Builders of automated guided vehicles need a differential drive wheel module that they can bolt under a vehicle of their own: two wheels, driven separately, that move the vehicle and steer it by their difference in speed. They build in small series and don't want to develop a drive themselves.

The vehicles carry loads between machines, two shifts a day, indoors at 5 to 40 °C. The floors are concrete, with ramps, joints and worn patches, and are dusty and often damp from mopping. The module must turn under a standing vehicle, so that the vehicle can leave sideways. The vehicle must know which way the wheels point as soon as it is switched on. Treads wear, so a wheel must come off with hand tools and without loss of lubricant.

The vehicle's flat underside has a 149 mm opening, through which the leads rise. Around it are eight holes on a 175 mm circle: seven for M8 screws and one for a 10 mm locating pin. The servo drives, the stop circuit and a 24 V control supply are in the vehicle.

This is a premium product. Load and uptime sell it, and price comes second. We expect to sell 300 a year.

| Need | Target or limit |
|---|---|
| Load on the module | 1,000 kg |
| Supply, rated drive power | 48 V DC, 1,500 W |
| Speed under load | at least 1 m/s |
| Pull at the floor, continuous / for seconds | at least 900 / 2,500 N |
| Holding force without power | at least 1,000 N |
| Swivel | at least ±120° |
| Error of the reported direction | at most 0.5° |
| Height difference between the wheels, both loaded | at least 20 mm |
| Floor to vehicle underside | at most 240 mm |
| Circle swept while turning | at most 450 mm |
| Mass | at most 55 kg |
| Running life | at least 15,000 h |

# The design

### Two wheels on a floor that isn't flat

The load puts 9.81 kN on two wheels, 4.9 kN each if the floor lets them share it. On a rigid axle, a 20 mm height difference lifts one wheel, and pull and steering go with it. Sprung arms would keep both down. But to hold the two loads within a fifth of each other, each spring may have only 981 N / 20 mm = 49 N/mm, and has to be squeezed 100 mm to carry its load. There is no room for that below 240 mm. So both wheels hang on one rocker, pivoted fore and aft, which shares the load without springs.

The wheels are 180 mm across on a 296 mm track. Rocking ±5° gives 296 × sin 5° = 25.8 mm between them. The higher wheel then reaches 195 mm above the floor, 22 mm under the vehicle's face at 217 mm.

### Twenty-four to one inside the wheel

Two 750 W frameless servo motors lie back to back on the wheel axis. Each gives 2.39 N m at 3,000 rpm and 6.7 N m at peak. With 85% gear efficiency, 900 N of pull needs a ratio of at least 20, and 1 m/s allows at most 28. One planetary stage can't do that, so I use two.

Placed between motor and wheel, the two stages, with the wall between them that holds the output pins, would push each wheel 38 mm outward, and the swept circle would pass 460 mm. They go inside the wheels instead. Both stages have a sun of 18 teeth, planets of 27 and a ring of 72. Both rings turn with the wheel and the output planets' pins stand still, which gives 5 × 5 − 1 = 24. Each wheel gets 2.39 × 24 × 0.85 = 48.8 N m, and 137 N m at peak.

The output ring is cut in a 14 mm rib of the hub, between the two wheel bearings, so that stage adds no length. The bearings are angular contact, 60 × 85 × 13, back to back, with the middle of the tread between them. They also take side forces. Each motor has a spring-applied 2.5 N m brake on its tail, where the gearing multiplies it.

To turn on the spot, the wheels must scrub their treads. At a friction of 0.5 that takes about 0.5 × 4,905 × 0.056 / 4 = 34 N m a wheel, 69 N m in all. Rated pull gives 2 × 542 N × 0.148 m = 160 N m, so no steering motor is needed.

### Keeping the middle open

The leads have to cross the swivel. A slip ring for 38 A and the encoder signals is costly and wears, and ±120° doesn't call for one. The middle stays open instead, 68 mm at its narrowest, and five leads rise through it: two of 12.5 mm for power, two of 6 mm for signals, and one of 4.5 mm. About 1 m of free torsion cable in the vehicle takes up the twist.

That rules out a central post. I use a sealed crossed roller bearing, 130 × 160 × 15. In a turn, a side force of half the load, 4.9 kN, acts 202 mm below its rollers and tilts it with 991 N m. The static load is then 4.9 + 2 × 0.991 / 0.146 + 0.44 × 9.81 = 22.8 kN, against a rating of 46.7 kN.

A hard stop at ±160° protects the leads. With both wheels at peak against it, the torque is 451 N m, or 4.7 kN on a 10 mm pin at 95.5 mm radius.

An encoder on the axis would block the bore. So the ring fixed to the vehicle has 100 teeth, and a 20-tooth pinion on the frame turns a multi-turn absolute encoder five times per turn. It knows the direction at switch-on. Tooth play is 0.2 mm at 100 mm radius, or 0.11°.

### A rocker of four blocks

Each motor housing is also a side of the rocker, closed by two steel cross plates. Half a wheel's load reaches each end of a housing, outside the joint. Two 10 mm dowels, 48 mm apart, carry that overhang, and the outer one sees 2,452 × 92 / 48 = 4.7 kN, or 60 MPa in shear. In a turn, a side force of half the wheel's load, 90 mm below, adds 1,226 × 90 / 48 = 2.3 kN and makes it 89 MPa. The mouth of its 15 mm deep aluminium seat sees about 4 × 7.0 kN / 150 mm² = 187 MPa, against a yield of 276 MPa.

The rocker turns on two 35 mm C45 pins, not yet specified as hardened, in PTFE-lined bushes 20 mm long. Load and peak pull put 6.1 kN on one pin, or 8.8 MPa on its bush, which bears about 140 MPa in slow movement. Bronze washers take the thrust.

Housings and wheel cores are aluminium 6061. In steel they would add about 13 kg and break the mass limit. Frame and cross plates are C45; spindles, hubs and ring gears are 42CrMo4; suns and planets are case-hardened 16MnCr5.

At 300 modules a year, castings would still need every seat machined, so pieces are milled and turned from plate, bar and tube. The teeth of the planetary rings are broached, which means that they must be open at both ends. Suns and planets are hobbed. Only the TPU tread has a mould.

### Putting it together and taking it apart

Each drive is built on the bench. The rotor goes in before the stator, and the motor can run with its cover off, while its encoder is zeroed. Each end shield is a sealed terminal box with two cable glands under the bore. The finished rocker goes under the top plate, leads first, on eight M8 screws. A wheel comes off by eight M5 screws, and two threaded holes jack it loose. The gear case stays shut.

### Against the brief

| Target | Verdict |
|---|---|
| 1,000 kg | met by calculation in bearings, dowels and pins; tread to be tested |
| 48 V, 1,500 W | met, 2 × 750 W at 48 V |
| 1 m/s | met, 1.18 m/s |
| 900 / 2,500 N | met by calculation, 1,083 / 3,037 N; motor heat and grip on damp floors to be tested |
| 1,000 N held | met, 2 × 2.5 × 24 / 0.09 = 1,333 N |
| ±120° | met, ±160° |
| 0.5° | to be tested; play uses 0.11° |
| 20 mm | met, 25.8 mm |
| 240 mm height | met, 217 mm |
| 450 mm circle | met, just under 400 mm with the rocker tilted |
| 55 kg | met by estimate, 47 kg |
| 15,000 h | to be tested; I estimate 20,000 h for the wheel bearings; gears and planet bearings must be worked out |
| Wheel change | met, eight M5 screws, gear case shut |
| Vehicle interface | met in the holes and pin; not yet in the opening, where the ring's 149 mm rib has no play and must be turned smaller |
| Dust and damp | to be tested: the seals, and rust on the blackened steel, which needs plating or paint outside |
| 5 to 40 °C | not shown; to be tested at both ends |
| Price | not costed |

Some weak spots stay open. Without springs, floor joints knock straight into the vehicle; the shock must be measured, and buyers asked what their loads bear. The swivel's teeth are open to dirt and need a cover. I expect a full-speed run into the swivel stop to dent its lug by 1 to 2 mm, so the vehicle's control must halt the swivel before it. Work on a motor means taking the module off the vehicle; buyers haven't yet said if they can spare the time. The tread may run hot under 4.9 kN, and that is the first thing to test; if it does, cast polyurethane must replace the TPU.

design.py (build123d, millimetres) builds the pieces and their assembly, and ends with product, the parts list, where each made piece names the folder of its shop programs. Its other words: bodies: what moves as one, the first standing still; joins: how the copies of a body hold; joints: a tree, each at 0 in the pose drawn; holds_by: the pair that keeps a setting, or hand, or load; stops: copies that meet at the end of a range; couples: gears, screws, belts and cables; cables: drawn only; order: each copy with the way it comes from, and how far; show: about six seconds of the product at work; stands: false if it is held, hung or bolted down; mounted: what a wall, door or bench holds; part_of: the larger machine; carries: the load of its use; yearly: how many are made in a year; spec: the ratings, loads, sizes and flows of such a product; drives: what moves each axis; tools: tool points with their payload; tolerances: datums, sizes and fits that matter, by piece. Part 1 of 3:

FILE: design.py
"""Differential drive and steering module for an AGV: 1,000 kg, 48 V, two 750 W hub drives.

X runs along the axles, Y along the rocker pivot, Z up. The toothed ring bolts to the vehicle.
"""
import functools
import math

from build123d import *


# ---------------------------------------------------------------- standard sizes
PITCH = {2.5: 0.45, 3: 0.5, 4: 0.7, 5: 0.8, 6: 1.0, 8: 1.25}  # ISO metric coarse
TAP_DRILL = {2.5: 2.05, 3: 2.5, 4: 3.3, 5: 4.2, 6: 5.0, 8: 6.8}
CLEAR = {2.5: 2.7, 3: 3.4, 4: 4.5, 5: 5.5, 6: 6.6, 8: 9.0}
SINK = {5: 9.5, 6: 11.0, 8: 15.0}  # counterbores
CONE = {3: (6.72, 2), 4: (8.96, 2.5)}  # ISO 10642: head, key
HEAD = {2.5: (4.5, 2), 3: (5.5, 2.5), 4: (7, 3), 5: (8.5, 4), 6: (10, 5), 8: (13, 6)}  # ISO 4762: head, key
LEAD_IN, ROOT_R, REAM_STOCK = 0.5, 0.5, 0.2
SLIP = 0.08  # off the shaft of a pilot
DOWEL_PLAY, DOWEL_TIGHT = 0.02, 0.03  # reamed over where a pin slides in, under where it is pressed
SEAT_TIGHT, LIGHT_TIGHT = 0.02, 0.01  # N7 for needle cups; K7 and m5 for the small bearings
HUB_TIGHT, HUB_LIMITS = 0.03, [-0.015, 0.02]  # 85 N7 for the wheel bearings, whose outer rings turn under load
CORD, CORD_SLOT, CORD_DEPTH = 1.5, 2.0, 1.15  # every O-ring, and its groove at a fixed joint

# ---------------------------------------------------------------- frame
WHEEL_D = 180
AXLE_Z = WHEEL_D / 2
PIVOT_RISE = 16
PIVOT_Z = AXLE_Z + PIVOT_RISE
TOP_W, TOP_L, TOP_Z, PLATE = 200, 282, 190, 22
UNDER_Z = TOP_Z - PLATE
END_Y = TOP_L / 2 - PLATE  # inner face of an end plate
END_RISE = UNDER_Z - PIVOT_Z
END_DROP, END_CORNER, END_KEEL = 31, 10, 60  # depth under the pivot, corner radius, radius at the middle
ROCK = 5  # the end plates' lower edge rises so many degrees
FRAME_PITCH, FRAME_SINK = 55, 9.5
FRAME_SCREW_L, FRAME_THREAD = 30, 20
FRAME_SCREW_X = [(k - 1.5) * FRAME_PITCH for k in range(4)]
FRAME_DOWEL_X = [-FRAME_PITCH, FRAME_PITCH]
FRAME_DOWEL, FRAME_DOWEL_L, FRAME_DOWEL_IN = 6, 20, 12
FRAME_SCREWS = [(x, way * (END_Y + PLATE / 2)) for way in (-1, 1) for x in FRAME_SCREW_X]
FRAME_DOWELS = [(x, way * (END_Y + PLATE / 2)) for way in (-1, 1) for x in FRAME_DOWEL_X]

# ---------------------------------------------------------------- rocker
CARRIER_W, CARRIER_L, CARRIER_H = 228, 226, 80
CROSS_Y = CARRIER_L / 2 - PLATE  # inner face of a cross plate
PIN_D, PIN_END, PIN_PLAY, PIN_TIGHT = 35, 154, 0.04, 0.04
PIN_HEAD_D, PIN_HEAD, PIN_SINK_D, PIN_SINK = 41, 2.5, 42, 3
BUSH_D, BUSH_L = 39, 20  # wrapped bush in an H7 seat
PIVOT_RING_D, PIVOT_RING_T, RING_BORE = 54, 5, PIN_D + 0.2
CLIP_GROOVE, CLIP_SLOT, CLIP_T = 33, 1.6, 1.5  # DIN 471 for a 35 shaft
THRUST_T, END_PLAY = 1, 0.25  # at each end
BOSS_W = 58
CROSS_T = END_Y - THRUST_T - END_PLAY - CROSS_Y  # over the boss
PIN_Y = CROSS_Y + PIN_SINK - PIN_HEAD
CLIP_Y = TOP_L / 2 + PIVOT_RING_T + 2 * END_PLAY  # the thrust washers take the traction, not the circlips
CARRIER_SCREW_S, CARRIER_SCREW_Y = (56, 104), (-20, 20)
CARRIER_DOWEL, CARRIER_DOWEL_L, DOWEL_SLOT = 10, 30, 12  # two at each joint carry the wheel's overhang, the inner one in a slot
CROSS_SCREWS = [(way * s, y) for way in (-1, 1) for s in CARRIER_SCREW_S for y in CARRIER_SCREW_Y]
CROSS_SLOTS, CROSS_DOWELS = ([(-s, 0), (s, 0)] for s in CARRIER_SCREW_S)
STOP_AT, STOP_W, STOP_L, STOP_PITCH = (62, 70), 20, 40, 20  # the rocker's right stop
STOP_FOOT, STOP_SCREW_L, STOP_THREAD = 24, 35, 13
STOP_SLOPE = math.tan(math.radians(ROCK))
STOP_H = round(END_RISE - (CARRIER_H / 2 - PIVOT_RISE) / math.cos(math.radians(ROCK)) - STOP_AT[0] * STOP_SLOPE, 2)

# ---------------------------------------------------------------- slewing ring; heights from the top plate
SLEW_MODULE, SLEW_TEETH, PINION_TEETH = 2, 100, 20
SLEW_D = SLEW_MODULE * (SLEW_TEETH + 2)
SLEW_GAP, SLEW_H = 5, 22
FACE_D, FACE_STEP, TOOTH_CHAMFER = 192, 0.5, 0.5  # the teeth lie a step under the vehicle face
RIB_D, RIB_H, RIB_R, SLEW_BORE = 149, 2.5, 1.5, 140
MOUNT_PCD, MOUNT_N, LOCATOR_ANGLE = 175, 8, -90  # vehicle face: M8 on a 175 circle
MARK_D, MARK_DEPTH, MARK_ANGLE = 8, 3, 30  # blind locating holes each side of the pin
INNER_D, INNER_H = SLEW_BORE - 0.5, 25.5
INNER_PCD, INNER_N, INNER_START = 105, 6, 30
CABLE_BORE, THROAT_D, THROAT_Z = 70, 68, 5
SPIGOT_D, SPIGOT_L, THROAT_R = 84, 18, 2
GUARD_D, GUARD_H, GUARD_R = 85, 4.5, 2.5
GUARD_SEAT_D, GUARD_SEAT, GUARD_TIGHT = 76, 3.5, 0.08
SLEW_BEARING, SLEW_SHOULDERS = (130, 160, 15), (137, 152)  # crossed roller bearing 13015, and its inner and outer shoulder
SLEW_PLAY, SLEW_NIP, SLEW_RELIEF = 0.02, 0.2, 1  # both seats are short by the nip, so that the screws clamp even the narrowest rings
SLEW_BEARING_Z = SLEW_GAP - SLEW_NIP
ROLLER_Z = SLEW_BEARING_Z + SLEW_BEARING[2] / 2
RETAINER_D, RETAINER_H, SEAT_RING_D = 180, 4, 150
RETAINER_PCD, RETAINER_N, RETAINER_SCREW_L, RETAINER_THREAD = 169, 16, 12, 10
GREASE_R, GREASE_ANGLE, GREASE_D = 58, 45, 3  # the way to the bearing's oil groove; old grease leaves past its seals
PORT_D, PORT_PITCH, PORT_THREAD = 8, 1, 10  # every grease port
CLOCK_ANGLE = 300  # the inner ring's dowel
LOCATOR_D, LOCATOR_H, LOCATOR_KEY, LOCATOR_SOCKET = 10, 20, 5, 5
LOCATOR_L, LOCATOR_NECK_D, LOCATOR_NECK = 11, 6.3, 2
SWIVEL = 160  # degrees each way
STOP_PIN, STOP_PIN_L, STOP_PIN_OUT, STOP_PIN_R, STOP_PIN_ANGLE = 10, 20, 4.5, 95.5, 157.5  # in the top plate
LUG_R, LUG_DOWEL, LUG_DOWEL_L, LUG_DOWEL_R = 99, 8, 16, 89  # the retaining ring's lug stands opposite the pin
PINION_ANGLE, PINION_TURN = -50, -57
PINION_R = SLEW_MODULE * (SLEW_TEETH + PINION_TEETH) / 2
PINION_Z, PINION_HUB_D, PINION_HUB, PINION_FACE = 3, 20, 6, 8
SENSOR_D, SENSOR_L, SENSOR_FLOOR = 38, 36, 3
SENSOR_BOSS_D, SENSOR_BOSS, SENSOR_SHAFT, SENSOR_FLAT, SENSOR_PCD = 20, 5, 6, 0.5, 30  # 38 mm encoder flange
SENSOR_ROOM, SENSOR_OUTLET = 40, 31  # pocket; cable outlet under the flange
P_CLIP_R, P_CLIP_D, P_CLIP_T, P_CLIP_ARM, P_CLIP_THREAD = 75, 4, 1.2, 10.5, 10  # it squeezes the angle encoder's lead
ANGLE_CABLE, ANGLE_RISER = 4.5, (3, -27)  # and where it rises in the bore

# ---------------------------------------------------------------- drive; S is the distance from the middle along the axle
BLOCK_S, FACE_S = 46, CARRIER_W / 2
BLOCK_T = FACE_S - BLOCK_S
STATOR_D, STATOR_BORE, STATOR_S, STACK, WINDING = 70, 51, 56, 35, 5
ROTOR_BORE, AIR_GAP, ROTOR_OVER, GLUE = 40, 0.6, 2, 0.05
WINDING_ROOM_D, FLOOR_S, FLOOR_HOLE = 68, 97, 28.5  # the hole guides the rotor's front bearing to its seat
SPINDLE_S, SPINDLE_D = 111, 70
SPINDLE_PCD, SPINDLE_SINK, SPINDLE_SCREW_L, SPINDLE_THREAD = 46, 6.5, 20, 14
SPINDLE_DOWEL_R, DRIVE_DOWEL, DRIVE_DOWEL_L, SPINDLE_SEAL_D = 25, 5, 16, 63
SMALL_BEARING, TAIL_BEARING = (15, 28, 7), (12, 28, 8)  # 6902 and 6001
MOTOR_SEAL, MOTOR_SEAL_S = (14, 24, 7), 118.5
NOSE_ROOM_D, NOSE_ROOM_S, WEB_HOLE, THRUST_D, THRUST_S = 18, 129.5, 10, 16.5, 134  # in the spindle
WHEEL_BEARING, WHEEL_BEARING_S = (60, 85, 13), (124, 151)  # 7912, one each side of the tread's middle
SPINDLE_END_S, HUB_END_S = (s + WHEEL_BEARING[2] for s in WHEEL_BEARING_S)
INNER_SHOULDER_D, HUB_SEAL = 66, (70, 85, 8)
CHEEK_S, CHEEK_FLANGE, CHEEK_BORE, POST_D, PLANET_ROOM_D = WHEEL_BEARING_S[1], 2.5, 21, 59.5, 31
CHEEK_PCD, CHEEK_SINK, CHEEK_SCREW_L, CHEEK_THREAD, DISC_ROOM_D, DISC_ROOM_S = 39, 6.5, 25, 10, 51, 160
HUB_S, HUB_D, HUB_FLANGE_D, HUB_FLANGE = 115, 115, 142, 12
HUB_PCD, HUB_N, HUB_SINK, HUB_SCREW_L, HUB_THREAD, HUB_DOWEL_ANGLE = 102, 6, 5.5, 20, 12, 30
PILOT_D, RING_S, HUB_CORD_S = 92, 156, 159  # between hub and ring gear
RING_ROOM_D, RING_END_S, PLUG_S, PLUG_DEPTH = 80, 178.8, 165, 19
PLUG_MOUTH_D, PLUG_SINK, PLUG_THREAD = 8.5, 1.5, 12.5  # a taper plug stays under the wheel's bore wherever it binds
CAP_S, CAP_BORE, CAP_TIGHT, CAP_CORD_S, CAP_FLOOR_S, PRY_D, PRY_GAP = 171, 86, 0.08, 175, 179, 108, 1.5
CASE_D, CAP_D, CAP_END_S = 114.6, 93, 182
WHEEL_S, WHEEL_W, TREAD_R = 120, 56, 3.5
WHEEL_PCD, WHEEL_N, WHEEL_SINK_D, WHEEL_SINK, WHEEL_SCREW_L = 130, 8, 10, 7, 50
JACK_ANGLE, JACK_THREAD = 22.5, 12  # two M5 holes jack the wheel off
TREAD, SKIN, CORE_RECESS_D = 8, 3, 143
RIM_GROOVES, RIM_GROOVE_W, RIM_GROOVE = (7, 17, 29, 39), 4, 1  # they key the tread
CORE_D, CORE_S, CORE_W = WHEEL_D - 2 * TREAD, WHEEL_S + SKIN, WHEEL_W - 2 * SKIN
CORE_RECESS = HUB_S + HUB_FLANGE - CORE_S
MODULE, INPUT_MODULE = 1, 0.8  # output stage and input stage
SUN_TEETH, PLANET_TEETH, RING_TEETH, BACKLASH = 18, 27, 72, 0.05  # in both stages; backlash in modules
ORBIT, INPUT_ORBIT = (module * (SUN_TEETH + PLANET_TEETH) / 2 for module in (MODULE, INPUT_MODULE))
STAGE = 1 + RING_TEETH / SUN_TEETH
RATIO = STAGE * STAGE - 1
SHIM, SHIM_RIM, PLANET_FLOAT = 0.5, 3, 0.1  # DIN 988
OUTPUT_SHIM, OUTPUT_FLOAT = 0.3, 0.3  # DIN 988; the output planets stay free when the cheek's posts are ground
PLANET_W = CHEEK_S - SPINDLE_END_S - 2 * (OUTPUT_SHIM + OUTPUT_FLOAT)
PLANET_PIN, PLANET_BORE, OUTPUT_PIN_L, OUTPUT_PIN_IN, PIN_VENT = 10, 14.02, 30, 9.5, 4  # for a needle cage K10 x 14 x 13
PIN_SOCKET = OUTPUT_PIN_L - OUTPUT_PIN_IN - (CHEEK_S - SPINDLE_END_S) + 0.5  # in the cheek
STUD_D, STUD_HEAD, INPUT_TURN = 6, 1.5, 60  # the input pin's pressed end and its head
DISC_D, DISC_T, SPLINE_D, SPLINE_PLAY = 50, 6, 18.6, 0.04  # the planet carrier
DISC_S = DISC_ROOM_S + SHIM
INPUT_S = DISC_S + DISC_T
OUTPUT_SUN_S, SPLINE_END_S, SUN_BORE, SUN_STUB_D = THRUST_S + OUTPUT_SHIM + PLANET_FLOAT, INPUT_S - SHIM, 9, 15
SUN_SHAFT_D, SUN_SHAFT_S, SUN_COLLAR_D, SUN_BUTTON_D, SUN_FLOAT = 8, 118.3, 12, 5, 0.2
HEX_AF, HEX_DEPTH, HEX_L, HEX_PLAY = 7, 10, 12, 0.06
SHAFT_S, NOSE_END_S, TAIL_D, COLLAR_D, SHAFT_NECK_D = 25.2, 128, 10, 43, 17
KEY_W, KEY_L, KEY_DEPTH, KEY_S = 3, 10, 1.8, 31  # DIN 6885
SHIELD_S, SHIELD_PILOT, SHIELD_BOSS_D, SHIELD_HOLE, TAIL_BEARING_S, WAVE_H = 38, 3, 38, 18, 42, 1.4
SHIELD_T = BLOCK_S - SHIELD_S
SHIELD_SCREWS = [(way * x, y) for way in (-1, 1) for x, y in ((28, 30), (42, -24))]
SHIELD_SCREW_L, SHIELD_THREAD, SHIELD_DOWEL = 20, 14, (84, 31)
SHIELD_SEAL = (144, 75, 20)  # width, height and corner radius of its groove's middle
BOX_S, BOX_W, BOX_TOP, BOX_R, BOX_WALL = 6, 178, 55, 6, 10  # the end shield's walls make the terminal box
BOX_KEEL, BOX_SLOPE, BOX_CORNER, BOX_LAND = 34, 6, 12, 1  # its hollow: depth under the axle, rise in degrees, corners; land inside the seal
LEAD_HOLE, LEAD_WAY, LEAD_TIGHT, LEAD_COLLAR_D, LEAD_COLLAR = 12, 9, 0.1, 15, 1.5
LEAD_R, LEAD_ANGLES, LEAD_POCKET = 60, (195, -15), 11  # the phases' way out of the stator, then the thermistor's
COVER_T, COVER_SCREW_L, COVER_THREAD = 4, 10, 8
COVER_SCREWS = [(way * x, y) for way in (-1, 1) for x, y in ((45, 50.5), (84.5, 10), (45, -35.5))]
GLANDS = {20: (24, 24, 7, 13), 12: (14, 19, 6, 6.5)}  # thread: spanner, height, length of thread, thickest cable
GLAND_PITCH, GLAND_AT = 1.5, {20: (-7, 20), 12: (20, 15)}  # x and S, under the cable bore
POWER_CABLE, SIGNAL_CABLE, BEND, RISER_TOP = 12.5, 6, 3, TOP_Z  # every bend's radius in diameters; the leads are drawn to that height
STRIP_AT = {"phase": (-59, 14), "brake": (59, 14)}  # terminal strips
STRIP_THREADS, STRIP_SCREW_L = {"phase": 3, "brake": 2.5}, {"phase": 16, "brake": 12}
BOARD_S, BOARD_W, BOARD_L, BOARD_R, BOARD_T, BOARD_HOLE = 11, 42, 76, 4, 1.6, 3.2  # S of the chip's side
BOARD_SCREWS = [(x, y) for x in (-17, 17) for y in (-34, 34)]
STANDOFF_AF, STANDOFF_THREAD = 5.5, 6  # its standoffs
BRAKE_D, BRAKE_L, BRAKE_PCD, BRAKE_HUB_S, BRAKE_HUB_L, BRAKE_SCREW_L = 64, 21, 56, 25, 12, 30
BRAKE_FLANGE, BRAKE_DISC, BRAKE_PLATE, BRAKE_GAP, BRAKE_HUB_D, BRAKE_SLEEVE = 2, 4, 3, 0.2, 16, 5.5
HOLDER_S, HOLDER_AF, HOLDER_STUD, HOLDER_RELIEF, HOLDER_THREAD, MAGNET_D, MAGNET_T = 13.5, 12, 8, 2, 9.5, 6, 2.5
MOTOR_TORQUE, MOTOR_PEAK, MOTOR_RPM, EFFICIENCY, PAYLOAD = 2.39, 6.7, 3000, 0.85, 1000

# ---------------------------------------------------------------- catalogue sizes of bought units
WHEEL_BALL, WHEEL_BALL_N, WHEEL_BALL_PCD = 7.1, 26, (WHEEL_BEARING[0] + WHEEL_BEARING[1]) / 2
ROLLER, ROLLER_PCD = 6.5, 146
CAGE_NEEDLE, CAGE_NEEDLE_N = 2, 11
STRIPS = {"phase": (3, 13, 23, 20, 7.3, 5, 4.1), "brake": (4, 8, 16.5, 13, 4.4, 2.8, 2.7)}  # poles, pitch, width, height, tube, wire hole, fixing hole
STRIP_FOOT, STRIP_ROOF = 1.2, 0.8  # plastic under and over a tube
PLUG_L, PLUG_KEY = 8, 4  # DIN 906
NEEDLE_BEARING_BORE = 8  # shaft diameter, inside the needles
NEEDLE_BEARING_OD = 12  # outside diameter, once pressed in
NEEDLE_BEARING_L = 8  # width
NEEDLE_BEARING_NEEDLE = 1.5  # needle diameter
NEEDLE_BEARING_N = 15  # needles
NEEDLE_BEARING_WALL = 0.5  # cup wall
GREASE_NIPPLE_DEEP = 5.5  # length of the thread
GREASE_NIPPLE_AF = 9  # hexagon, across flats
GREASE_NIPPLE_BODY = 3  # height of the hexagon
GREASE_NIPPLE_ANGLE = 0  # the head's lean from the thread's axis
GREASE_NIPPLE_Z = 3  # height at which the head's axis leaves the thread's
GREASE_NIPPLE_OUT = 0  # along the head's axis to its foot
GREASE_NIPPLE_HEAD = 6.5  # diameter of the head's bead, which the coupler grips


def polar(r, angle):
    return r * math.cos(math.radians(angle)), r * math.sin(math.radians(angle))


def circle_of(d, n, start=0):
    return [polar(d / 2, start + k * 360 / n) for k in range(n)]


PINION_AT = polar(PINION_R, PINION_ANGLE)
SENSOR_SCREWS = [(PINION_AT[0] + x, PINION_AT[1] + y) for x, y in circle_of(SENSOR_PCD, 3, PINION_ANGLE)]
INNER_SCREWS = circle_of(INNER_PCD, INNER_N, INNER_START)
MOUNT_HOLES = circle_of(MOUNT_PCD, MOUNT_N, LOCATOR_ANGLE)  # the first takes the locating pin
MARKS = [polar(MOUNT_PCD / 2, LOCATOR_ANGLE + way * MARK_ANGLE) for way in (-1, 1)]
RETAINER_SCREWS = circle_of(RETAINER_PCD, RETAINER_N, 180 / RETAINER_N)
STOP_PIN_AT, LUG_DOWEL_AT = polar(STOP_PIN_R, STOP_PIN_ANGLE), polar(-LUG_DOWEL_R, STOP_PIN_ANGLE)
STOP_HOLES = [(0, way * STOP_PITCH / 2) for way in (-1, 1)]
STOP_SCREWS = [(way * STOP_AT[0], way * (STOP_AT[1] + y)) for way in (1, -1) for _, y in STOP_HOLES]
GREASE_AT, CLOCK_AT = polar(GREASE_R, GREASE_ANGLE), polar(GREASE_R, CLOCK_ANGLE)
NIPPLE_AT = (TOP_W / 2, GREASE_AT[1], -PLATE / 2)  # on the plate's edge, over the right wheel's shoulder
P_CLIP_AT = polar(P_CLIP_R, PINION_ANGLE)
P_CLIP_SCREW = tuple(a + b for a, b in zip(P_CLIP_AT, polar(P_CLIP_ARM, PINION_ANGLE - 90)))
SPINDLE_SCREWS = circle_of(SPINDLE_PCD, 6, 30)
SPINDLE_DOWEL = (-SPINDLE_DOWEL_R, 0)
PLANET_SPOTS, INPUT_SPOTS = circle_of(2 * ORBIT, 3), circle_of(2 * INPUT_ORBIT, 3)
CHEEK_SCREWS = circle_of(CHEEK_PCD, 3, 60)
HUB_SCREWS = circle_of(HUB_PCD, HUB_N)
HUB_DOWEL = polar(HUB_PCD / 2, HUB_DOWEL_ANGLE)
PLUG_ANGLES = (90, 270)  # one to fill and one to vent or drain
WHEEL_SCREWS = circle_of(WHEEL_PCD, WHEEL_N)
JACK_HOLES = circle_of(WHEEL_PCD, 2, -JACK_ANGLE)
BRAKE_SCREWS = circle_of(BRAKE_PCD, 3, 30)
LEAD_SPOTS = [polar(LEAD_R, angle) for angle in LEAD_ANGLES]
STANDOFFS = [(y, x) for x, y in BOARD_SCREWS]  # the board lies crosswise, its socket upward
STRIP_HOLES = {kind: [(way * (poles - 2) * pitch / 2, 0) for way in (-1, 1)] for kind, (poles, pitch, *_) in STRIPS.items()}
STRIP_SCREWS = {kind: [(x + dx, y) for dx, _ in STRIP_HOLES[kind]] for kind, (x, y) in STRIP_AT.items()}


# ---------------------------------------------------------------- shared features
def section(*corners):
    """Half section of a round piece from (diameter, z) corners. A third number chamfers the corner, or rounds it if negative."""
    with BuildSketch(Plane.XZ) as sketch:
        Polygon(*[(d / 2, z) for d, z, *_ in corners], align=None)
        for d, z, *edge in corners:
            if edge:
                corner = sketch.vertices().sort_by_distance((d / 2, z, 0))[0]
                chamfer(corner, edge[0]) if edge[0] > 0 else fillet(corner, -edge[0])
    return sketch.sketch


def band(inner, outer, z, width):
    """Half section of a plain ring or groove."""
    return section((inner, z), (outer, z), (outer, z + width), (inner, z + width))


def cord_groove(d, z):
    """Half section of a fixed joint's O-ring groove in the diameter d, centred on z."""
    return band(d - 2 * CORD_DEPTH, d + 1, z - CORD_SLOT / 2, CORD_SLOT)


def on(z, spots, up=True):
    """Places on a face at the height z that looks up or down."""
    return [Location((x, y, z), (0 if up else 180, 0, 0)) for x, y in spots]


class Bore(BasePartObject):
    """A hole down from a face, in (diameter, depth) steps; a pointed one ends in the drill's cone."""

    def __init__(self, *steps, pointed=False):
        rim, top = [(0, 0, 0)], 0
        for d, depth in steps:
            rim += [(d / 2, 0, -top), (d / 2, 0, -depth)]
            top = depth
        rim.append((0, 0, -top - 0.3 * steps[-1][0] * pointed))
        super().__init__(Solid.revolve(Face(Wire.make_polygon(rim)), 360, Axis.Z), mode=Mode.SUBTRACT)


def drilled_depth(d, thread):
    """Full-diameter depth of the hole under a blind thread."""
    return thread + 2 * PITCH[d]


class TappedHole(Bore):
    def __init__(self, d, thread):
        super().__init__((d, thread), (TAP_DRILL[d], drilled_depth(d, thread)), pointed=True)


class DowelHole(Bore):
    def __init__(self, d, depth, pressed=False):
        super().__init__((d - DOWEL_TIGHT if pressed else d + DOWEL_PLAY, depth), (d - REAM_STOCK, depth + 1), pointed=True)


class Port(Bore):
    """A grease port, and the way drilled on behind its thread."""

    def __init__(self, depth, thread=PORT_THREAD):
        super().__init__((PORT_D, thread), (PORT_D - PORT_PITCH, depth), pointed=True)


def flank(module, teeth, root, tip, thinner, steps=2):
    """(radius, half the tooth's angle in degrees) along a 20 degree involute, from its start to the tip diameter."""
    pressure = math.radians(20)
    base = module * teeth / 2 * math.cos(pressure)
    start = max(base, root / 2)
    first, last = (math.sqrt((r / base) ** 2 - 1) for r in (start, tip / 2))
    half = (math.pi * module / 2 - thinner) / (module * teeth) + math.tan(pressure) - pressure
    rolls = [first + (last - first) * math.sqrt(k / steps) for k in range(steps + 1)]
    return [(base * math.hypot(1, t), math.degrees(half - t + math.atan(t))) for t in rolls]


@functools.cache
def gear(module, teeth, root=None, tip=None, thinner=None):
    """Outline of a spur gear with a tooth on +x."""
    root, tip = root or module * (teeth - 2.5), tip or module * (teeth + 2)
    side = flank(module, teeth, root, tip, BACKLASH * module if thinner is None else thinner)
    lower, upper = ([polar(r, way * a) for r, a in side] for way in (-1, 1))
    with BuildSketch() as tooth:
        with BuildLine():
            ThreePointArc(*lower)
            ThreePointArc(lower[-1], (tip / 2, 0), upper[-1])
            ThreePointArc(*upper[::-1])
            Polyline(upper[0], polar(root / 2 - module, side[0][1]), polar(root / 2 - module, -side[0][1]), lower[0])
        make_face()
    with BuildSketch() as outline:
        Circle(root / 2)
        with PolarLocations(0, teeth):
            add(tooth.sketch)
    return outline.sketch


# Inside teeth are cut short, to clear the root fillets of hobbed ones.
RING_CUT, INPUT_RING_CUT = ((m, RING_TEETH, m * (RING_TEETH - 1.6), m * (RING_TEETH + 2.5), -BACKLASH * m) for m in (MODULE, INPUT_MODULE))
SPLINE_CUT = (MODULE, SUN_TEETH, MODULE * (SUN_TEETH - 1.2), SPLINE_D + 0.1, BACKLASH * MODULE - SPLINE_PLAY)


def box_outline():
    """The outside of the terminal box and its cover."""
    with BuildSketch() as outline:
        with Locations((0, (BOX_TOP - CARRIER_H / 2) / 2)):
            RectangleRounded(BOX_W, BOX_TOP + CARRIER_H / 2, BOX_R)
    return outline.sketch


def box_hollow(outset=0):
    """The terminal box's hollow, so much larger all round. Its floor rises from the brake, to leave metal for the cover's screws."""
    x, top, keel = BOX_W / 2 - BOX_WALL + outset, BOX_TOP - BOX_WALL + outset, -(BOX_KEEL + outset) / math.cos(math.radians(BOX_SLOPE))
    low = keel + x * math.tan(math.radians(BOX_SLOPE))
    with BuildSketch() as hollow:
        Polygon((0, keel), (x, low), (x, top), (-x, top), (-x, low), align=None)
        fillet(hollow.vertices().sort_by(Axis.Y)[1:], BOX_CORNER + outset)
        fillet(hollow.vertices().sort_by(Axis.Y)[0], BOX_KEEL + outset)
    return hollow.sketch


def cover_seal_line(outset=0):
    return box_hollow(BOX_LAND + CORD_SLOT / 2 + outset)


def shield_seal_line(outset=0):
    width, height, corner = SHIELD_SEAL
    with BuildSketch() as line:
        RectangleRounded(width + 2 * outset, height + 2 * outset, corner + outset)
    return line.sketch


def lead_pocket(angle):
    """The way in the motor housing from the windings to a lead bush."""
    with BuildSketch() as pocket:
        with PolarLocations((STATOR_BORE / 2 + LEAD_R) / 2, 1, angle):
            SlotCenterToCenter(LEAD_R - STATOR_BORE / 2, LEAD_HOLE)
    return pocket.sketch


def dowel_slot(at):
    with BuildSketch() as slot:
        with Locations(at):
            SlotOverall(DOWEL_SLOT, CARRIER_DOWEL + DOWEL_PLAY)
    return slot.sketch


def sensor_bay():
    """The angle encoder's pocket; it is open to the side, where the encoder slides out."""
    with BuildSketch() as bay:
        SlotCenterPoint(((PINION_AT[0] + TOP_W / 2) / 2, PINION_AT[1]), PINION_AT, SENSOR_ROOM)
    return bay.sketch


# ---------------------------------------------------------------- frame
def make_top_plate():
    with BuildPart() as plate:
        with BuildSketch():
            Rectangle(TOP_W, TOP_L)
        extrude(amount=-PLATE)
        Bore((SPIGOT_D, PLATE))
        chamfer(plate.edges().filter_by(GeomType.CIRCLE), LEAD_IN)
        with Locations(*FRAME_SCREWS):
            Bore((SINK[8], FRAME_SINK), (CLEAR[8], PLATE))
        with Locations(*INNER_SCREWS):
            Bore((8, PLATE))
        with Locations(CLOCK_AT):
            DowelHole(FRAME_DOWEL, FRAME_DOWEL_IN, pressed=True)
        with Locations(STOP_PIN_AT):
            DowelHole(STOP_PIN, STOP_PIN_L - STOP_PIN_OUT, pressed=True)
        with Locations(PINION_AT):
            Bore((SENSOR_BOSS_D + 0.1, PLATE))
        with Locations(*SENSOR_SCREWS):
            Bore((CLEAR[3], PLATE))
        with BuildSketch(Plane.XY.offset(-PLATE)):
            add(sensor_bay())
        extrude(amount=PLATE - SENSOR_FLOOR, mode=Mode.SUBTRACT)
        with Locations(*on(-PLATE, STOP_SCREWS, up=False)):
            TappedHole(6, STOP_THREAD)
        with Locations(*on(-PLATE, FRAME_DOWELS, up=False)):
            DowelHole(FRAME_DOWEL, FRAME_DOWEL_L - FRAME_DOWEL_IN + 1)
        with Locations(Location(NIPPLE_AT, (0, 90, 0))):
            Port(TOP_W / 2 - GREASE_AT[0] + GREASE_D)
        with Locations(GREASE_AT):
            Bore((GREASE_D, PLATE / 2))
        with Locations(*on(-PLATE, [P_CLIP_SCREW], up=False)):
            TappedHole(4, P_CLIP_THREAD)
    return plate.part


def make_end_plate():
    with BuildPart() as plate:
        with BuildSketch() as outline:
            corner = TOP_W / 2 * math.tan(math.radians(ROCK)) - END_DROP
            Polygon((0, -END_DROP), (TOP_W / 2, corner), (TOP_W / 2, END_RISE), (-TOP_W / 2, END_RISE), (-TOP_W / 2, corner), align=None)
            keel, corners, _ = outline.vertices().group_by(Axis.Y)
            fillet(corners, END_CORNER)
            fillet(outline.vertices().sort_by_distance(keel[0].center())[0], END_KEEL)
            Circle(BUSH_D / 2, mode=Mode.SUBTRACT)
        extrude(amount=PLATE)
        chamfer([e for e in plate.edges().filter_by(GeomType.CIRCLE) if e.is_closed], 2 * LEAD_IN)
        with Locations(*[Location((x, END_RISE, PLATE / 2), (-90, 0, 0)) for x in FRAME_SCREW_X]):
            TappedHole(8, FRAME_THREAD)
        with Locations(*[Location((x, END_RISE, PLATE / 2), (-90, 0, 0)) for x in FRAME_DOWEL_X]):
            DowelHole(FRAME_DOWEL, FRAME_DOWEL_IN, pressed=True)
    return plate.part


def make_pivot_ring():
    with BuildPart() as ring:
        revolve(section((RING_BORE, 0), (PIVOT_RING_D, 0), (PIVOT_RING_D, PIVOT_RING_T, -0.8), (RING_BORE, PIVOT_RING_T)))
    return ring.part


def make_thrust_washer():
    with BuildPart() as washer:
        with BuildSketch():
            Circle(PIVOT_RING_D / 2)
            Circle(RING_BORE / 2 + 0.1, mode=Mode.SUBTRACT)
        extrude(amount=THRUST_T)
    return washer.part


def make_pivot_pin():
    seat, journal = PIN_D + PIN_TIGHT, PIN_D - PIN_PLAY
    step, end = CROSS_Y + CROSS_T - LEAD_IN - PIN_Y, PIN_END - PIN_Y
    with BuildPart() as pin:
        revolve(section((0, 0), (PIN_HEAD_D, 0, LEAD_IN), (PIN_HEAD_D, PIN_HEAD), (seat, PIN_HEAD), (seat, step - 1), (journal, step),
                        (journal, end, 1), (0, end)))
        revolve(band(CLIP_GROOVE, PIN_HEAD_D, CLIP_Y + CLIP_T - CLIP_SLOT - PIN_Y, CLIP_SLOT), mode=Mode.SUBTRACT)
    return pin.part


def make_cross_plate():
    with BuildPart() as plate:
        with BuildSketch():
            Rectangle(CARRIER_W, CARRIER_H)
        extrude(amount=PLATE)
        with BuildSketch():
            Rectangle(BOSS_W, CARRIER_H)
        extrude(amount=CROSS_T)
        with Locations(*on(0, [(0, PIVOT_RISE)], up=False)):
            Bore((PIN_SINK_D, PIN_SINK), (PIN_D, CROSS_T))
        chamfer(plate.edges().filter_by(GeomType.CIRCLE).group_by(SortBy.RADIUS)[0], LEAD_IN)
        with Locations(*on(PLATE, CROSS_SCREWS)):
            Bore((SINK[8], FRAME_SINK), (CLEAR[8], PLATE))
        with Locations(*on(0, CROSS_DOWELS, up=False)):
            DowelHole(CARRIER_DOWEL, CARRIER_DOWEL_L / 2 + 1)
        for at in CROSS_SLOTS:
            extrude(dowel_slot(at), amount=CARRIER_DOWEL_L / 2 + 1, mode=Mode.SUBTRACT)
    return plate.part


def make_rocker_stop():
    """Its face slopes, so that a motor housing meets it flat."""
    half = STOP_W / 2
    with BuildPart() as stop:
        with BuildSketch(Plane.XZ):
            Polygon((-half, 0), (half, 0), (half, STOP_H - half * STOP_SLOPE), (-half, STOP_H + half * STOP_SLOPE), align=None)
        extrude(amount=STOP_L / 2, both=True)
        with Locations(*on(STOP_H + 1, STOP_HOLES)):
            Bore((SINK[6], STOP_H + 1 - STOP_FOOT), (CLEAR[6], STOP_H + 1))
    return stop.part


# ---------------------------------------------------------------- slewing ring
def make_toothed_ring():
    rib, teeth, seat, depth = SLEW_H + RIB_H, SLEW_H - FACE_STEP, SLEW_BEARING[1] + SLEW_PLAY, SLEW_BEARING[2] - SLEW_NIP
    with BuildPart() as ring:
        revolve(section((seat, 0, LEAD_IN), (SLEW_D + 1, 0, TOOTH_CHAMFER + 0.5), (SLEW_D + 1, teeth, TOOTH_CHAMFER + 0.5), (FACE_D, teeth), (FACE_D, SLEW_H),
                        (RIB_D, SLEW_H), (RIB_D, rib, -RIB_R), (SLEW_BORE, rib, -RIB_R), (SLEW_BORE, depth + SLEW_RELIEF, LEAD_IN),
                        (SLEW_SHOULDERS[1], depth + SLEW_RELIEF), (SLEW_SHOULDERS[1], depth), (seat, depth)))
        extrude(gear(SLEW_MODULE, SLEW_TEETH), amount=rib, mode=Mode.INTERSECT)
        with Locations(*on(SLEW_H, MOUNT_HOLES)):
            Bore((8, SLEW_H))
        with Locations(*on(SLEW_H, MARKS)):
            Bore((MARK_D, MARK_DEPTH))
        with Locations(*on(0, RETAINER_SCREWS, up=False)):
            TappedHole(4, RETAINER_THREAD)
        with Locations(*on(0, [LUG_DOWEL_AT], up=False)):
            DowelHole(LUG_DOWEL, LUG_DOWEL_L - RETAINER_H, pressed=True)
    return ring.part


def make_retaining_ring():
    """It clamps the bearing's outer ring. Its lug cups the stop pin at each end of the swivel, and dents in a crash before pin or dowel can shear."""
    play = STOP_PIN_R - STOP_PIN / 2 - RETAINER_D / 2
    travel = SWIVEL - math.degrees(play / STOP_PIN_R)
    with BuildPart() as ring:
        with BuildSketch():
            Circle(LUG_R)
            Circle(SLEW_SHOULDERS[1] / 2, mode=Mode.SUBTRACT)
            with BuildLine(mode=Mode.PRIVATE) as track:
                CenterArc((0, 0), STOP_PIN_R, STOP_PIN_ANGLE - travel, 2 * travel)
            SlotArc(track.edge(), STOP_PIN + 2 * play, mode=Mode.SUBTRACT)
        extrude(amount=RETAINER_H)
        with Locations(*on(0, RETAINER_SCREWS, up=False)):
            CounterSinkHole(CLEAR[4] / 2, CONE[4][0] / 2, counter_sink_angle=90)
        with Locations((*LUG_DOWEL_AT, RETAINER_H)):
            Bore((LUG_DOWEL + DOWEL_PLAY, RETAINER_H))
    return ring.part


def make_inner_ring():
    """Its flange clamps the bearing's inner ring on the seat ring."""
    spigot, barrel, seat, shoulder = SPIGOT_D - SLIP, SLEW_BEARING[0] - SLEW_PLAY, INNER_H - GUARD_SEAT, SLEW_BEARING_Z + SLEW_BEARING[2]
    with BuildPart() as ring:
        revolve(section((THROAT_D, -SPIGOT_L, -THROAT_R), (spigot, -SPIGOT_L, LEAD_IN), (spigot, SLEW_NIP, -ROOT_R), (barrel, SLEW_NIP, LEAD_IN),
                        (barrel, shoulder), (SLEW_SHOULDERS[0], shoulder), (INNER_D, shoulder + SLEW_RELIEF), (INNER_D, INNER_H, 0.3),
                        (GUARD_SEAT_D, INNER_H, LEAD_IN), (GUARD_SEAT_D, seat), (CABLE_BORE, seat), (CABLE_BORE, THROAT_Z), (THROAT_D, THROAT_Z - 1)))
        with Locations(*on(INNER_H, INNER_SCREWS)):
            Bore((SINK[8], FRAME_SINK), (CLEAR[8], INNER_H))
        with Locations(*on(0, [CLOCK_AT], up=False)):
            DowelHole(FRAME_DOWEL, FRAME_DOWEL_L - FRAME_DOWEL_IN + 1)
        with Locations(*on(0, [GREASE_AT], up=False)):  # the grease way goes up, then out to the bearing
            Bore((TAP_DRILL[5], ROLLER_Z + 2), pointed=True)
        with Locations(Rot(0, 0, GREASE_ANGLE) * Location((barrel / 2, 0, ROLLER_Z), (0, 90, 0))):
            Bore((GREASE_D, barrel / 2 - GREASE_R), pointed=True)
    return ring.part


def make_seat_ring():
    """Its land carries the bearing's inner ring; its wide foot shields the bearing's lower seal."""
    bore, land, foot = SLEW_BEARING[0] + 0.1, SLEW_SHOULDERS[0], SLEW_BEARING_Z - SLEW_RELIEF
    with BuildPart() as ring:
        revolve(section((bore, 0), (SEAT_RING_D, 0), (SEAT_RING_D, foot, 0.3), (land, foot), (land, SLEW_BEARING_Z), (bore, SLEW_BEARING_Z, 0.3)))
    return ring.part


def make_bore_guard():
    seat = GUARD_SEAT_D + GUARD_TIGHT
    with BuildPart() as guard:
        revolve(section((CABLE_BORE, -GUARD_SEAT), (seat, -GUARD_SEAT, LEAD_IN), (seat, 0), (GUARD_D, 0), (GUARD_D, GUARD_H, -GUARD_R),
                        (CABLE_BORE, GUARD_H, -LEAD_IN)))
    return guard.part


def make_locating_pin():
    """It clocks the toothed ring, and so the swivel's stop, on the vehicle."""
    with BuildPart() as pin:
        revolve(section((0, -LOCATOR_L), (8, -LOCATOR_L, 0.75), (8, 0), (LOCATOR_D, 0), (LOCATOR_D, LOCATOR_H, LEAD_IN), (0, LOCATOR_H)))
        revolve(band(LOCATOR_NECK_D, LOCATOR_D, -LOCATOR_NECK, LOCATOR_NECK), mode=Mode.SUBTRACT)  # thread relief
        with Locations((0, 0, LOCATOR_H)):
            Bore((LOCATOR_KEY, LOCATOR_SOCKET + 1), pointed=True)
        with BuildSketch(Plane.XY.offset(LOCATOR_H)):
            RegularPolygon(LOCATOR_KEY / 2, 6, major_radius=False)
        extrude(amount=-LOCATOR_SOCKET, mode=Mode.SUBTRACT)
    return pin.part


def make_pinion():
    top, tip = PINION_HUB + PINION_FACE, SLEW_MODULE * (PINION_TEETH + 2) + 1
    bore = SENSOR_SHAFT + DOWEL_PLAY
    with BuildPart() as pinion:
        revolve(section((bore, 0, 0.3), (PINION_HUB_D, 0, LEAD_IN), (PINION_HUB_D, PINION_HUB), (tip, PINION_HUB), (tip, top), (bore, top)))
        extrude(gear(SLEW_MODULE, PINION_TEETH), amount=top, mode=Mode.INTERSECT)
        with Locations(Location((PINION_HUB_D / 2, 0, PINION_HUB / 2), (0, 90, 0))):
            Bore((3, PINION_HUB_D / 2))
    return pinion.part


# ---------------------------------------------------------------- motor
def make_motor_housing():
    """One block from cross plate to cross plate: it is also the carrier's side."""
    with BuildPart() as housing:
        with BuildSketch():
            Rectangle(2 * CROSS_Y, CARRIER_H)
        extrude(amount=BLOCK_T)
        with Locations(*on(0, [(0, 0)], up=False)):
            Bore((STATOR_D + GLUE, STATOR_S + STACK - BLOCK_S), (WINDING_ROOM_D, FLOOR_S - BLOCK_S), (FLOOR_HOLE, BLOCK_T))
        with Locations((0, 0, BLOCK_T)):
            Bore((SPINDLE_D, FACE_S - SPINDLE_S))
        rims = housing.edges().filter_by(GeomType.CIRCLE).group_by(Axis.Z)
        chamfer(rims[0] + rims[-1], LEAD_IN)
        for angle in LEAD_ANGLES:
            extrude(lead_pocket(angle), amount=LEAD_POCKET, mode=Mode.SUBTRACT)
        groove = SPINDLE_SEAL_D + CORD
        revolve(band(groove - CORD_SLOT, groove + CORD_SLOT, SPINDLE_S - BLOCK_S - CORD_DEPTH, CORD_DEPTH), mode=Mode.SUBTRACT)
        with Locations(*on(FLOOR_S - BLOCK_S, SPINDLE_SCREWS, up=False)):
            Bore((SINK[6], SPINDLE_SINK), (CLEAR[6], BLOCK_T))
        with Locations(*on(SPINDLE_S - BLOCK_S, [SPINDLE_DOWEL])):
            DowelHole(DRIVE_DOWEL, DRIVE_DOWEL_L / 2 + 1)
        with Locations(*on(0, SHIELD_SCREWS, up=False)):
            TappedHole(5, SHIELD_THREAD)
        with Locations(*on(0, [SHIELD_DOWEL], up=False)):
            DowelHole(DRIVE_DOWEL, DRIVE_DOWEL_L / 2, pressed=True)
        for way in -1, 1:
            with Locations(*[Location((way * CROSS_Y, y, s - BLOCK_S), (0, way * 90, 0)) for s in CARRIER_SCREW_S for y in CARRIER_SCREW_Y]):
                TappedHole(8, FRAME_THREAD)
            with Locations(*[Location((way * CROSS_Y, 0, s - BLOCK_S), (0, way * 90, 0)) for s in CARRIER_SCREW_S]):
                DowelHole(CARRIER_DOWEL, CARRIER_DOWEL_L / 2, pressed=True)
    return housing.part


def make_rotor_shaft():
    def z(s):
        return s - SHAFT_S

    drum, nose, tail, end = ROTOR_BORE - GLUE, SMALL_BEARING[0] + LIGHT_TIGHT, TAIL_BEARING[0] + LIGHT_TIGHT, z(NOSE_END_S)
    track, step = MOTOR_SEAL[0], z(MOTOR_SEAL_S)
    hub, seat, first, last = z(BRAKE_HUB_S + BRAKE_HUB_L), z(TAIL_BEARING_S + TAIL_BEARING[2]), z(STATOR_S - ROTOR_OVER), z(STATOR_S + STACK + ROTOR_OVER)
    with BuildPart() as shaft:
        revolve(section((0, 0), (TAIL_D - DOWEL_PLAY, 0, 0.3), (TAIL_D - DOWEL_PLAY, hub), (tail, hub, 0.3), (tail, seat), (SHAFT_NECK_D - 1, seat),
                        (SHAFT_NECK_D - 1, first - 2), (COLLAR_D, first - 2, 0.3), (COLLAR_D, first), (drum, first), (drum, last, LEAD_IN),
                        (SHAFT_NECK_D, last, -2), (SHAFT_NECK_D, z(SPINDLE_S)), (nose, z(SPINDLE_S)), (nose, step - 0.5), (track, step + 0.5),
                        (track, end - 2), (track - 2, end), (0, end)))
        with Locations(*on(0, [(0, 0)], up=False)):
            TappedHole(4, HOLDER_THREAD)
        with Locations((0, 0, end)):
            Bore((HEX_AF, HEX_DEPTH + 2), pointed=True)
        with BuildSketch(Plane.XY.offset(end)):
            RegularPolygon(HEX_AF / 2, 6, major_radius=False)
        extrude(amount=-HEX_DEPTH, mode=Mode.SUBTRACT)
        with BuildSketch(Plane.YZ.offset(TAIL_D / 2 - KEY_DEPTH)):
            with Locations((0, z(KEY_S))):
                SlotOverall(KEY_L, KEY_W, rotation=90)
        extrude(amount=KEY_W, mode=Mode.SUBTRACT)
    return shaft.part


def make_end_shield():
    """Its floor carries the tail bearing, the brake, the terminals and the encoder; its walls are the terminal box."""
    top, mouth = TAIL_BEARING_S + TAIL_BEARING[2] - SHIELD_S, BOX_S - SHIELD_S
    with BuildPart() as shield:
        with BuildSketch(Plane.XY.offset(mouth)):
            add(box_outline())
        extrude(amount=SHIELD_T - mouth)
        extrude(box_hollow(), amount=mouth, dir=(0, 0, 1), mode=Mode.SUBTRACT)
        revolve(section((0, SHIELD_T), (STATOR_D, SHIELD_T), (STATOR_D, SHIELD_T + SHIELD_PILOT, LEAD_IN), (SHIELD_BOSS_D, SHIELD_T + SHIELD_PILOT),
                        (SHIELD_BOSS_D, top), (0, top)))
        with Locations((0, 0, top)):
            Bore((TAIL_BEARING[1] + DOWEL_PLAY, TAIL_BEARING[2] + WAVE_H), (SHIELD_HOLE, top))
        chamfer(shield.edges().group_by(Axis.Z)[-1].sort_by(SortBy.RADIUS)[0], LEAD_IN)
        for line, z in (cover_seal_line, mouth), (shield_seal_line, SHIELD_T - CORD_DEPTH):
            with BuildSketch(Plane.XY.offset(z)):
                add(line(CORD_SLOT / 2))
                add(line(-CORD_SLOT / 2), mode=Mode.SUBTRACT)
            extrude(amount=CORD_DEPTH, mode=Mode.SUBTRACT)
        for spots, d in (SHIELD_SCREWS, CLEAR[5]), (BRAKE_SCREWS + STANDOFFS, 3), *zip(STRIP_SCREWS.values(), STRIP_THREADS.values()):
            with Locations(*on(0, spots, up=False)):
                Bore((d, top))
        with Locations(*on(SHIELD_T, LEAD_SPOTS)):
            Bore((LEAD_COLLAR_D + 1, LEAD_COLLAR), (LEAD_HOLE, SHIELD_T))
        with Locations((*SHIELD_DOWEL, SHIELD_T)):
            DowelHole(DRIVE_DOWEL, DRIVE_DOWEL_L / 2 + 1)
        with Locations(*on(mouth, COVER_SCREWS, up=False)):
            TappedHole(3, COVER_THREAD)
        for d, (x, s) in GLAND_AT.items():
            with Locations(Location((x, BOX_TOP, s - SHIELD_S), (-90, 0, 0))):
                Bore((d, BOX_WALL))
    return shield.part


def make_lead_bush():
    """The housing's face traps its collar."""
    seat, neck = LEAD_HOLE + LEAD_TIGHT, SHIELD_T - LEAD_COLLAR
    with BuildPart() as bush:
        revolve(section((LEAD_WAY, 0, LEAD_IN), (seat, 0, 0.3), (seat, neck), (LEAD_COLLAR_D, neck), (LEAD_COLLAR_D, SHIELD_T), (LEAD_WAY, SHIELD_T, LEAD_IN)))
    return bush.part


def make_motor_cover():
    with BuildPart() as cover:
        extrude(box_outline(), amount=COVER_T)
        with Locations(*on(0, COVER_SCREWS, up=False)):
            CounterSinkHole(CLEAR[3] / 2, CONE[3][0] / 2, counter_sink_angle=90)
    return cover.part

def make_magnet_holder():
    top = BRAKE_HUB_S - HOLDER_S
    with BuildPart() as holder:
        with BuildSketch():
            RegularPolygon(HOLDER_AF / 2, 6, major_radius=False)
        extrude(amount=top)
        revolve(section((0, top), (4, top), (4, top + HOLDER_STUD, LEAD_IN), (0, top + HOLDER_STUD)))
        revolve(band(3, 5, top, HOLDER_RELIEF), mode=Mode.SUBTRACT)
        with Locations(*on(0, [(0, 0)], up=False)):
            Bore((MAGNET_D + 0.1, MAGNET_T))
    return holder.part


def make_encoder_board():
    with BuildPart() as board:
        with BuildSketch():
            RectangleRounded(BOARD_W, BOARD_L, BOARD_R)
            with Locations(*BOARD_SCREWS):
                Circle(BOARD_HOLE / 2, mode=Mode.SUBTRACT)
        extrude(amount=BOARD_T)
    return board.part


# ---------------------------------------------------------------- hub reducer
def make_spindle():
    """The output pins slide into it, so that they leave the bearing's seat round."""
    def z(s):
        return s - SPINDLE_S

    seat, pilot, end, shoulder = WHEEL_BEARING[0], SPINDLE_D - SLIP, z(SPINDLE_END_S), z(WHEEL_BEARING_S[0])
    bore, wide, seal = SMALL_BEARING[1] + DOWEL_PLAY, SMALL_BEARING[2], z(MOTOR_SEAL_S + MOTOR_SEAL[2])
    with BuildPart() as spindle:
        revolve(section((bore, 0, LEAD_IN), (pilot, 0, LEAD_IN), (pilot, shoulder - 1), (INNER_SHOULDER_D, shoulder), (seat, shoulder),
                        (seat, end, LEAD_IN), (THRUST_D, end), (THRUST_D, z(THRUST_S)), (WEB_HOLE, z(THRUST_S)), (WEB_HOLE, z(NOSE_ROOM_S)),
                        (NOSE_ROOM_D, z(NOSE_ROOM_S)), (NOSE_ROOM_D, seal), (MOTOR_SEAL[1], seal), (MOTOR_SEAL[1], wide, 0.3), (bore, wide)))
        with Locations(*on(0, SPINDLE_SCREWS, up=False)):
            TappedHole(6, SPINDLE_THREAD)
        with Locations(*on(0, [SPINDLE_DOWEL], up=False)):
            DowelHole(DRIVE_DOWEL, DRIVE_DOWEL_L / 2, pressed=True)
        with Locations(*on(end, PLANET_SPOTS)):
            DowelHole(PLANET_PIN, OUTPUT_PIN_IN)
        with Locations(*on(end, CHEEK_SCREWS)):
            TappedHole(6, CHEEK_THREAD)
    return spindle.part


def make_cheek():
    """It carries the outer wheel bearing and the output pins' far ends. Its three posts are ground to set the bearings' preload."""
    def z(s):
        return s - SPINDLE_END_S

    seat, posts, shoulder, floor = WHEEL_BEARING[0], z(CHEEK_S), z(HUB_END_S), z(DISC_ROOM_S)
    end = shoulder + CHEEK_FLANGE
    with BuildPart() as cheek:
        revolve(section((CHEEK_BORE, 0), (POST_D, 0, LEAD_IN), (POST_D, posts - 1), (seat, posts), (seat, shoulder), (INNER_SHOULDER_D, shoulder),
                        (INNER_SHOULDER_D, end, 0.3), (DISC_ROOM_D, end, 0.3), (DISC_ROOM_D, floor), (CHEEK_BORE, floor)))
        with Locations(*on(0, PLANET_SPOTS, up=False)):
            Bore((PLANET_ROOM_D, posts), (PLANET_PIN + DOWEL_PLAY, posts + PIN_SOCKET), (PLANET_PIN - REAM_STOCK, posts + PIN_SOCKET + 0.5), (PIN_VENT, floor))
        with Locations(*on(floor, CHEEK_SCREWS)):
            Bore((SINK[6], CHEEK_SINK), (CLEAR[6], floor))
    return cheek.part


def make_hub():
    """The rib between its bearings is the output stage's ring gear."""
    barrel, pilot, bore, blank = HUB_D - SLIP, PILOT_D - SLIP, WHEEL_BEARING[1] - HUB_TIGHT, RING_CUT[2] - 1
    face, end, rib = RING_S - HUB_S, HUB_END_S - HUB_S, (SPINDLE_END_S - HUB_S, CHEEK_S - HUB_S)
    with BuildPart() as hub:
        revolve(section((bore, 0, LEAD_IN), (HUB_FLANGE_D, 0, LEAD_IN), (HUB_FLANGE_D, HUB_FLANGE, LEAD_IN), (barrel, HUB_FLANGE),
                        (barrel, face, LEAD_IN), (pilot, face), (pilot, end, LEAD_IN), (bore, end, LEAD_IN), (bore, rib[1]),
                        (blank, rib[1]), (blank, rib[0]), (bore, rib[0])))
        revolve(cord_groove(PILOT_D, HUB_CORD_S - HUB_S), mode=Mode.SUBTRACT)
        extrude(gear(*RING_CUT), amount=end, mode=Mode.SUBTRACT)
        with Locations(*on(0, WHEEL_SCREWS, up=False)):
            Bore((5, HUB_FLANGE))
        with Locations(*on(face, HUB_SCREWS)):
            TappedHole(5, HUB_THREAD)
        with Locations((*HUB_DOWEL, face)):
            DowelHole(DRIVE_DOWEL, DRIVE_DOWEL_L / 2, pressed=True)
    return hub.part


def make_ring_gear():
    """The input stage's ring. Its two ports lie under the wheel."""
    flange, end, recess, teeth = CAP_S - RING_S, RING_END_S - RING_S, HUB_END_S - RING_S + 0.3, INPUT_S + SHIM - RING_S
    boss, blank = CAP_BORE + CAP_TIGHT, INPUT_RING_CUT[2] - 1
    with BuildPart() as ring:
        revolve(section((PILOT_D, 0, LEAD_IN), (CASE_D, 0, LEAD_IN), (CASE_D, flange, 0.2), (boss, flange), (boss, end, LEAD_IN),
                        (blank, end), (blank, teeth), (RING_ROOM_D, teeth), (RING_ROOM_D, recess), (PILOT_D, recess)))
        revolve(cord_groove(CAP_BORE, CAP_CORD_S - RING_S), mode=Mode.SUBTRACT)
        extrude(gear(*INPUT_RING_CUT), amount=end, mode=Mode.SUBTRACT)
        with Locations(*on(flange, HUB_SCREWS)):
            Bore((SINK[5], HUB_SINK), (CLEAR[5], flange))
        with Locations(*on(0, [HUB_DOWEL], up=False)):
            DowelHole(DRIVE_DOWEL, DRIVE_DOWEL_L / 2 + 1)
        with Locations(*[Rot(0, 0, angle) * Location((CASE_D / 2, 0, PLUG_S - RING_S), (0, 90, 0)) for angle in PLUG_ANGLES]):
            Bore((PLUG_MOUTH_D, PLUG_SINK))
            Port(PLUG_DEPTH, PLUG_THREAD)
    return ring.part


def make_hub_cap():
    """It is pressed on over the ring gear's screws, and is levered off by the step under its rim."""
    face, floor, end = WHEEL_S + WHEEL_W - CAP_S, CAP_FLOOR_S - CAP_S, CAP_END_S - CAP_S
    with BuildPart() as cap:
        revolve(section((CAP_BORE, 0, LEAD_IN), (PRY_D, 0), (PRY_D, PRY_GAP), (CASE_D, PRY_GAP), (CASE_D, face, LEAD_IN), (CAP_D, face),
                        (CAP_D, end, LEAD_IN), (0, end), (0, floor), (CAP_BORE, floor)))
    return cap.part


def planet(module, bore, width):
    tip = module * (PLANET_TEETH + 2) + 1
    with BuildPart() as wheel:
        revolve(section((bore, 0, 0.3), (tip, 0), (tip, width), (bore, width, 0.3)))
        extrude(gear(module, PLANET_TEETH), amount=width, mode=Mode.INTERSECT)
    return wheel.part


def make_planet():
    """Its ground bore is the needles' outer race."""
    return planet(MODULE, PLANET_BORE, PLANET_W)


def make_input_planet():
    return planet(INPUT_MODULE, NEEDLE_BEARING_OD - SEAT_TIGHT, NEEDLE_BEARING_L)


def make_input_pin():
    """It is pressed through its planet into the carrier, down to the shoulder; its head keeps the planet on."""
    stud, race, head, reach = STUD_D + DOWEL_TIGHT, NEEDLE_BEARING_BORE, NEEDLE_BEARING_BORE + 2 * SHIM_RIM, SHIM + NEEDLE_BEARING_L + 2 * PLANET_FLOAT
    with BuildPart() as pin:
        revolve(section((0, 0.3 - DISC_T), (stud, 0.3 - DISC_T, 0.3), (stud, 0), (race, 0), (race, reach), (head, reach), (head, reach + STUD_HEAD, 0.3),
                        (0, reach + STUD_HEAD)))
    return pin.part


def make_output_sun():
    """It has no bearing: it floats between its planets, so that they share the load."""
    stub, tip = SPINDLE_END_S + SHIM - OUTPUT_SUN_S, MODULE * (SUN_TEETH + 2) + 1
    step, end = DISC_S - OUTPUT_SUN_S, SPLINE_END_S - OUTPUT_SUN_S
    with BuildPart() as sun:
        revolve(section((SUN_BORE, 0), (SUN_STUB_D, 0, 0.3), (SUN_STUB_D, stub), (tip, stub), (tip, step), (SPLINE_D, step), (SPLINE_D, end, 0.3),
                        (SUN_BORE, end)))
        extrude(gear(MODULE, SUN_TEETH), amount=end, mode=Mode.INTERSECT)
    return sun.part


def make_planet_carrier():
    with BuildPart() as carrier:
        revolve(section((0, 0), (DISC_D, 0, LEAD_IN), (DISC_D, DISC_T, 0.3), (0, DISC_T)))
        extrude(gear(*SPLINE_CUT), amount=DISC_T, mode=Mode.SUBTRACT)
        with Locations(*on(DISC_T, INPUT_SPOTS)):
            Bore((STUD_D, DISC_T))
    return carrier.part


def make_sun_shaft():
    def z(s):
        return s - SUN_SHAFT_S

    tip, collar, end = INPUT_MODULE * (SUN_TEETH + 2) + 1, z(SPLINE_END_S + SUN_FLOAT), z(CAP_FLOOR_S - SUN_FLOAT)
    first, last = z(INPUT_S + SHIM), z(INPUT_S + SHIM + NEEDLE_BEARING_L + 2 * PLANET_FLOAT)
    with BuildPart() as shaft:
        revolve(section((0, 0), (SUN_SHAFT_D, 0, 0.8), (SUN_SHAFT_D, collar, -ROOT_R), (SUN_COLLAR_D, collar), (SUN_COLLAR_D, first), (tip, first),
                        (tip, last), (SUN_BUTTON_D, last), (SUN_BUTTON_D, end), (0, end)))
        extrude(gear(INPUT_MODULE, SUN_TEETH), amount=end, mode=Mode.INTERSECT)
        with BuildSketch():
            Circle(SUN_SHAFT_D)
            RegularPolygon((HEX_AF - HEX_PLAY) / 2, 6, major_radius=False, mode=Mode.SUBTRACT)
        extrude(amount=HEX_L, mode=Mode.SUBTRACT)
    return shaft.part


# ---------------------------------------------------------------- wheel
def make_wheel_core():
    with BuildPart() as core:
        revolve(section((CORE_RECESS_D, 0), (CORE_D, 0, -2), (CORE_D, CORE_W, -2), (HUB_D, CORE_W), (HUB_D, CORE_RECESS, LEAD_IN),
                        (CORE_RECESS_D, CORE_RECESS)))
        for z in RIM_GROOVES:
            revolve(band(CORE_D - 2 * RIM_GROOVE, CORE_D, z, RIM_GROOVE_W), mode=Mode.SUBTRACT)
        with Locations(*on(CORE_W, WHEEL_SCREWS)):
            Bore((SINK[5], WHEEL_SINK - SKIN), (CLEAR[5], CORE_W))
        with Locations(*on(CORE_W, JACK_HOLES)):
            Bore((5, JACK_THREAD))
        with Locations(*on(0, JACK_HOLES, up=False)):
            Bore((CLEAR[5], CORE_W - JACK_THREAD), pointed=True)
    return core.part
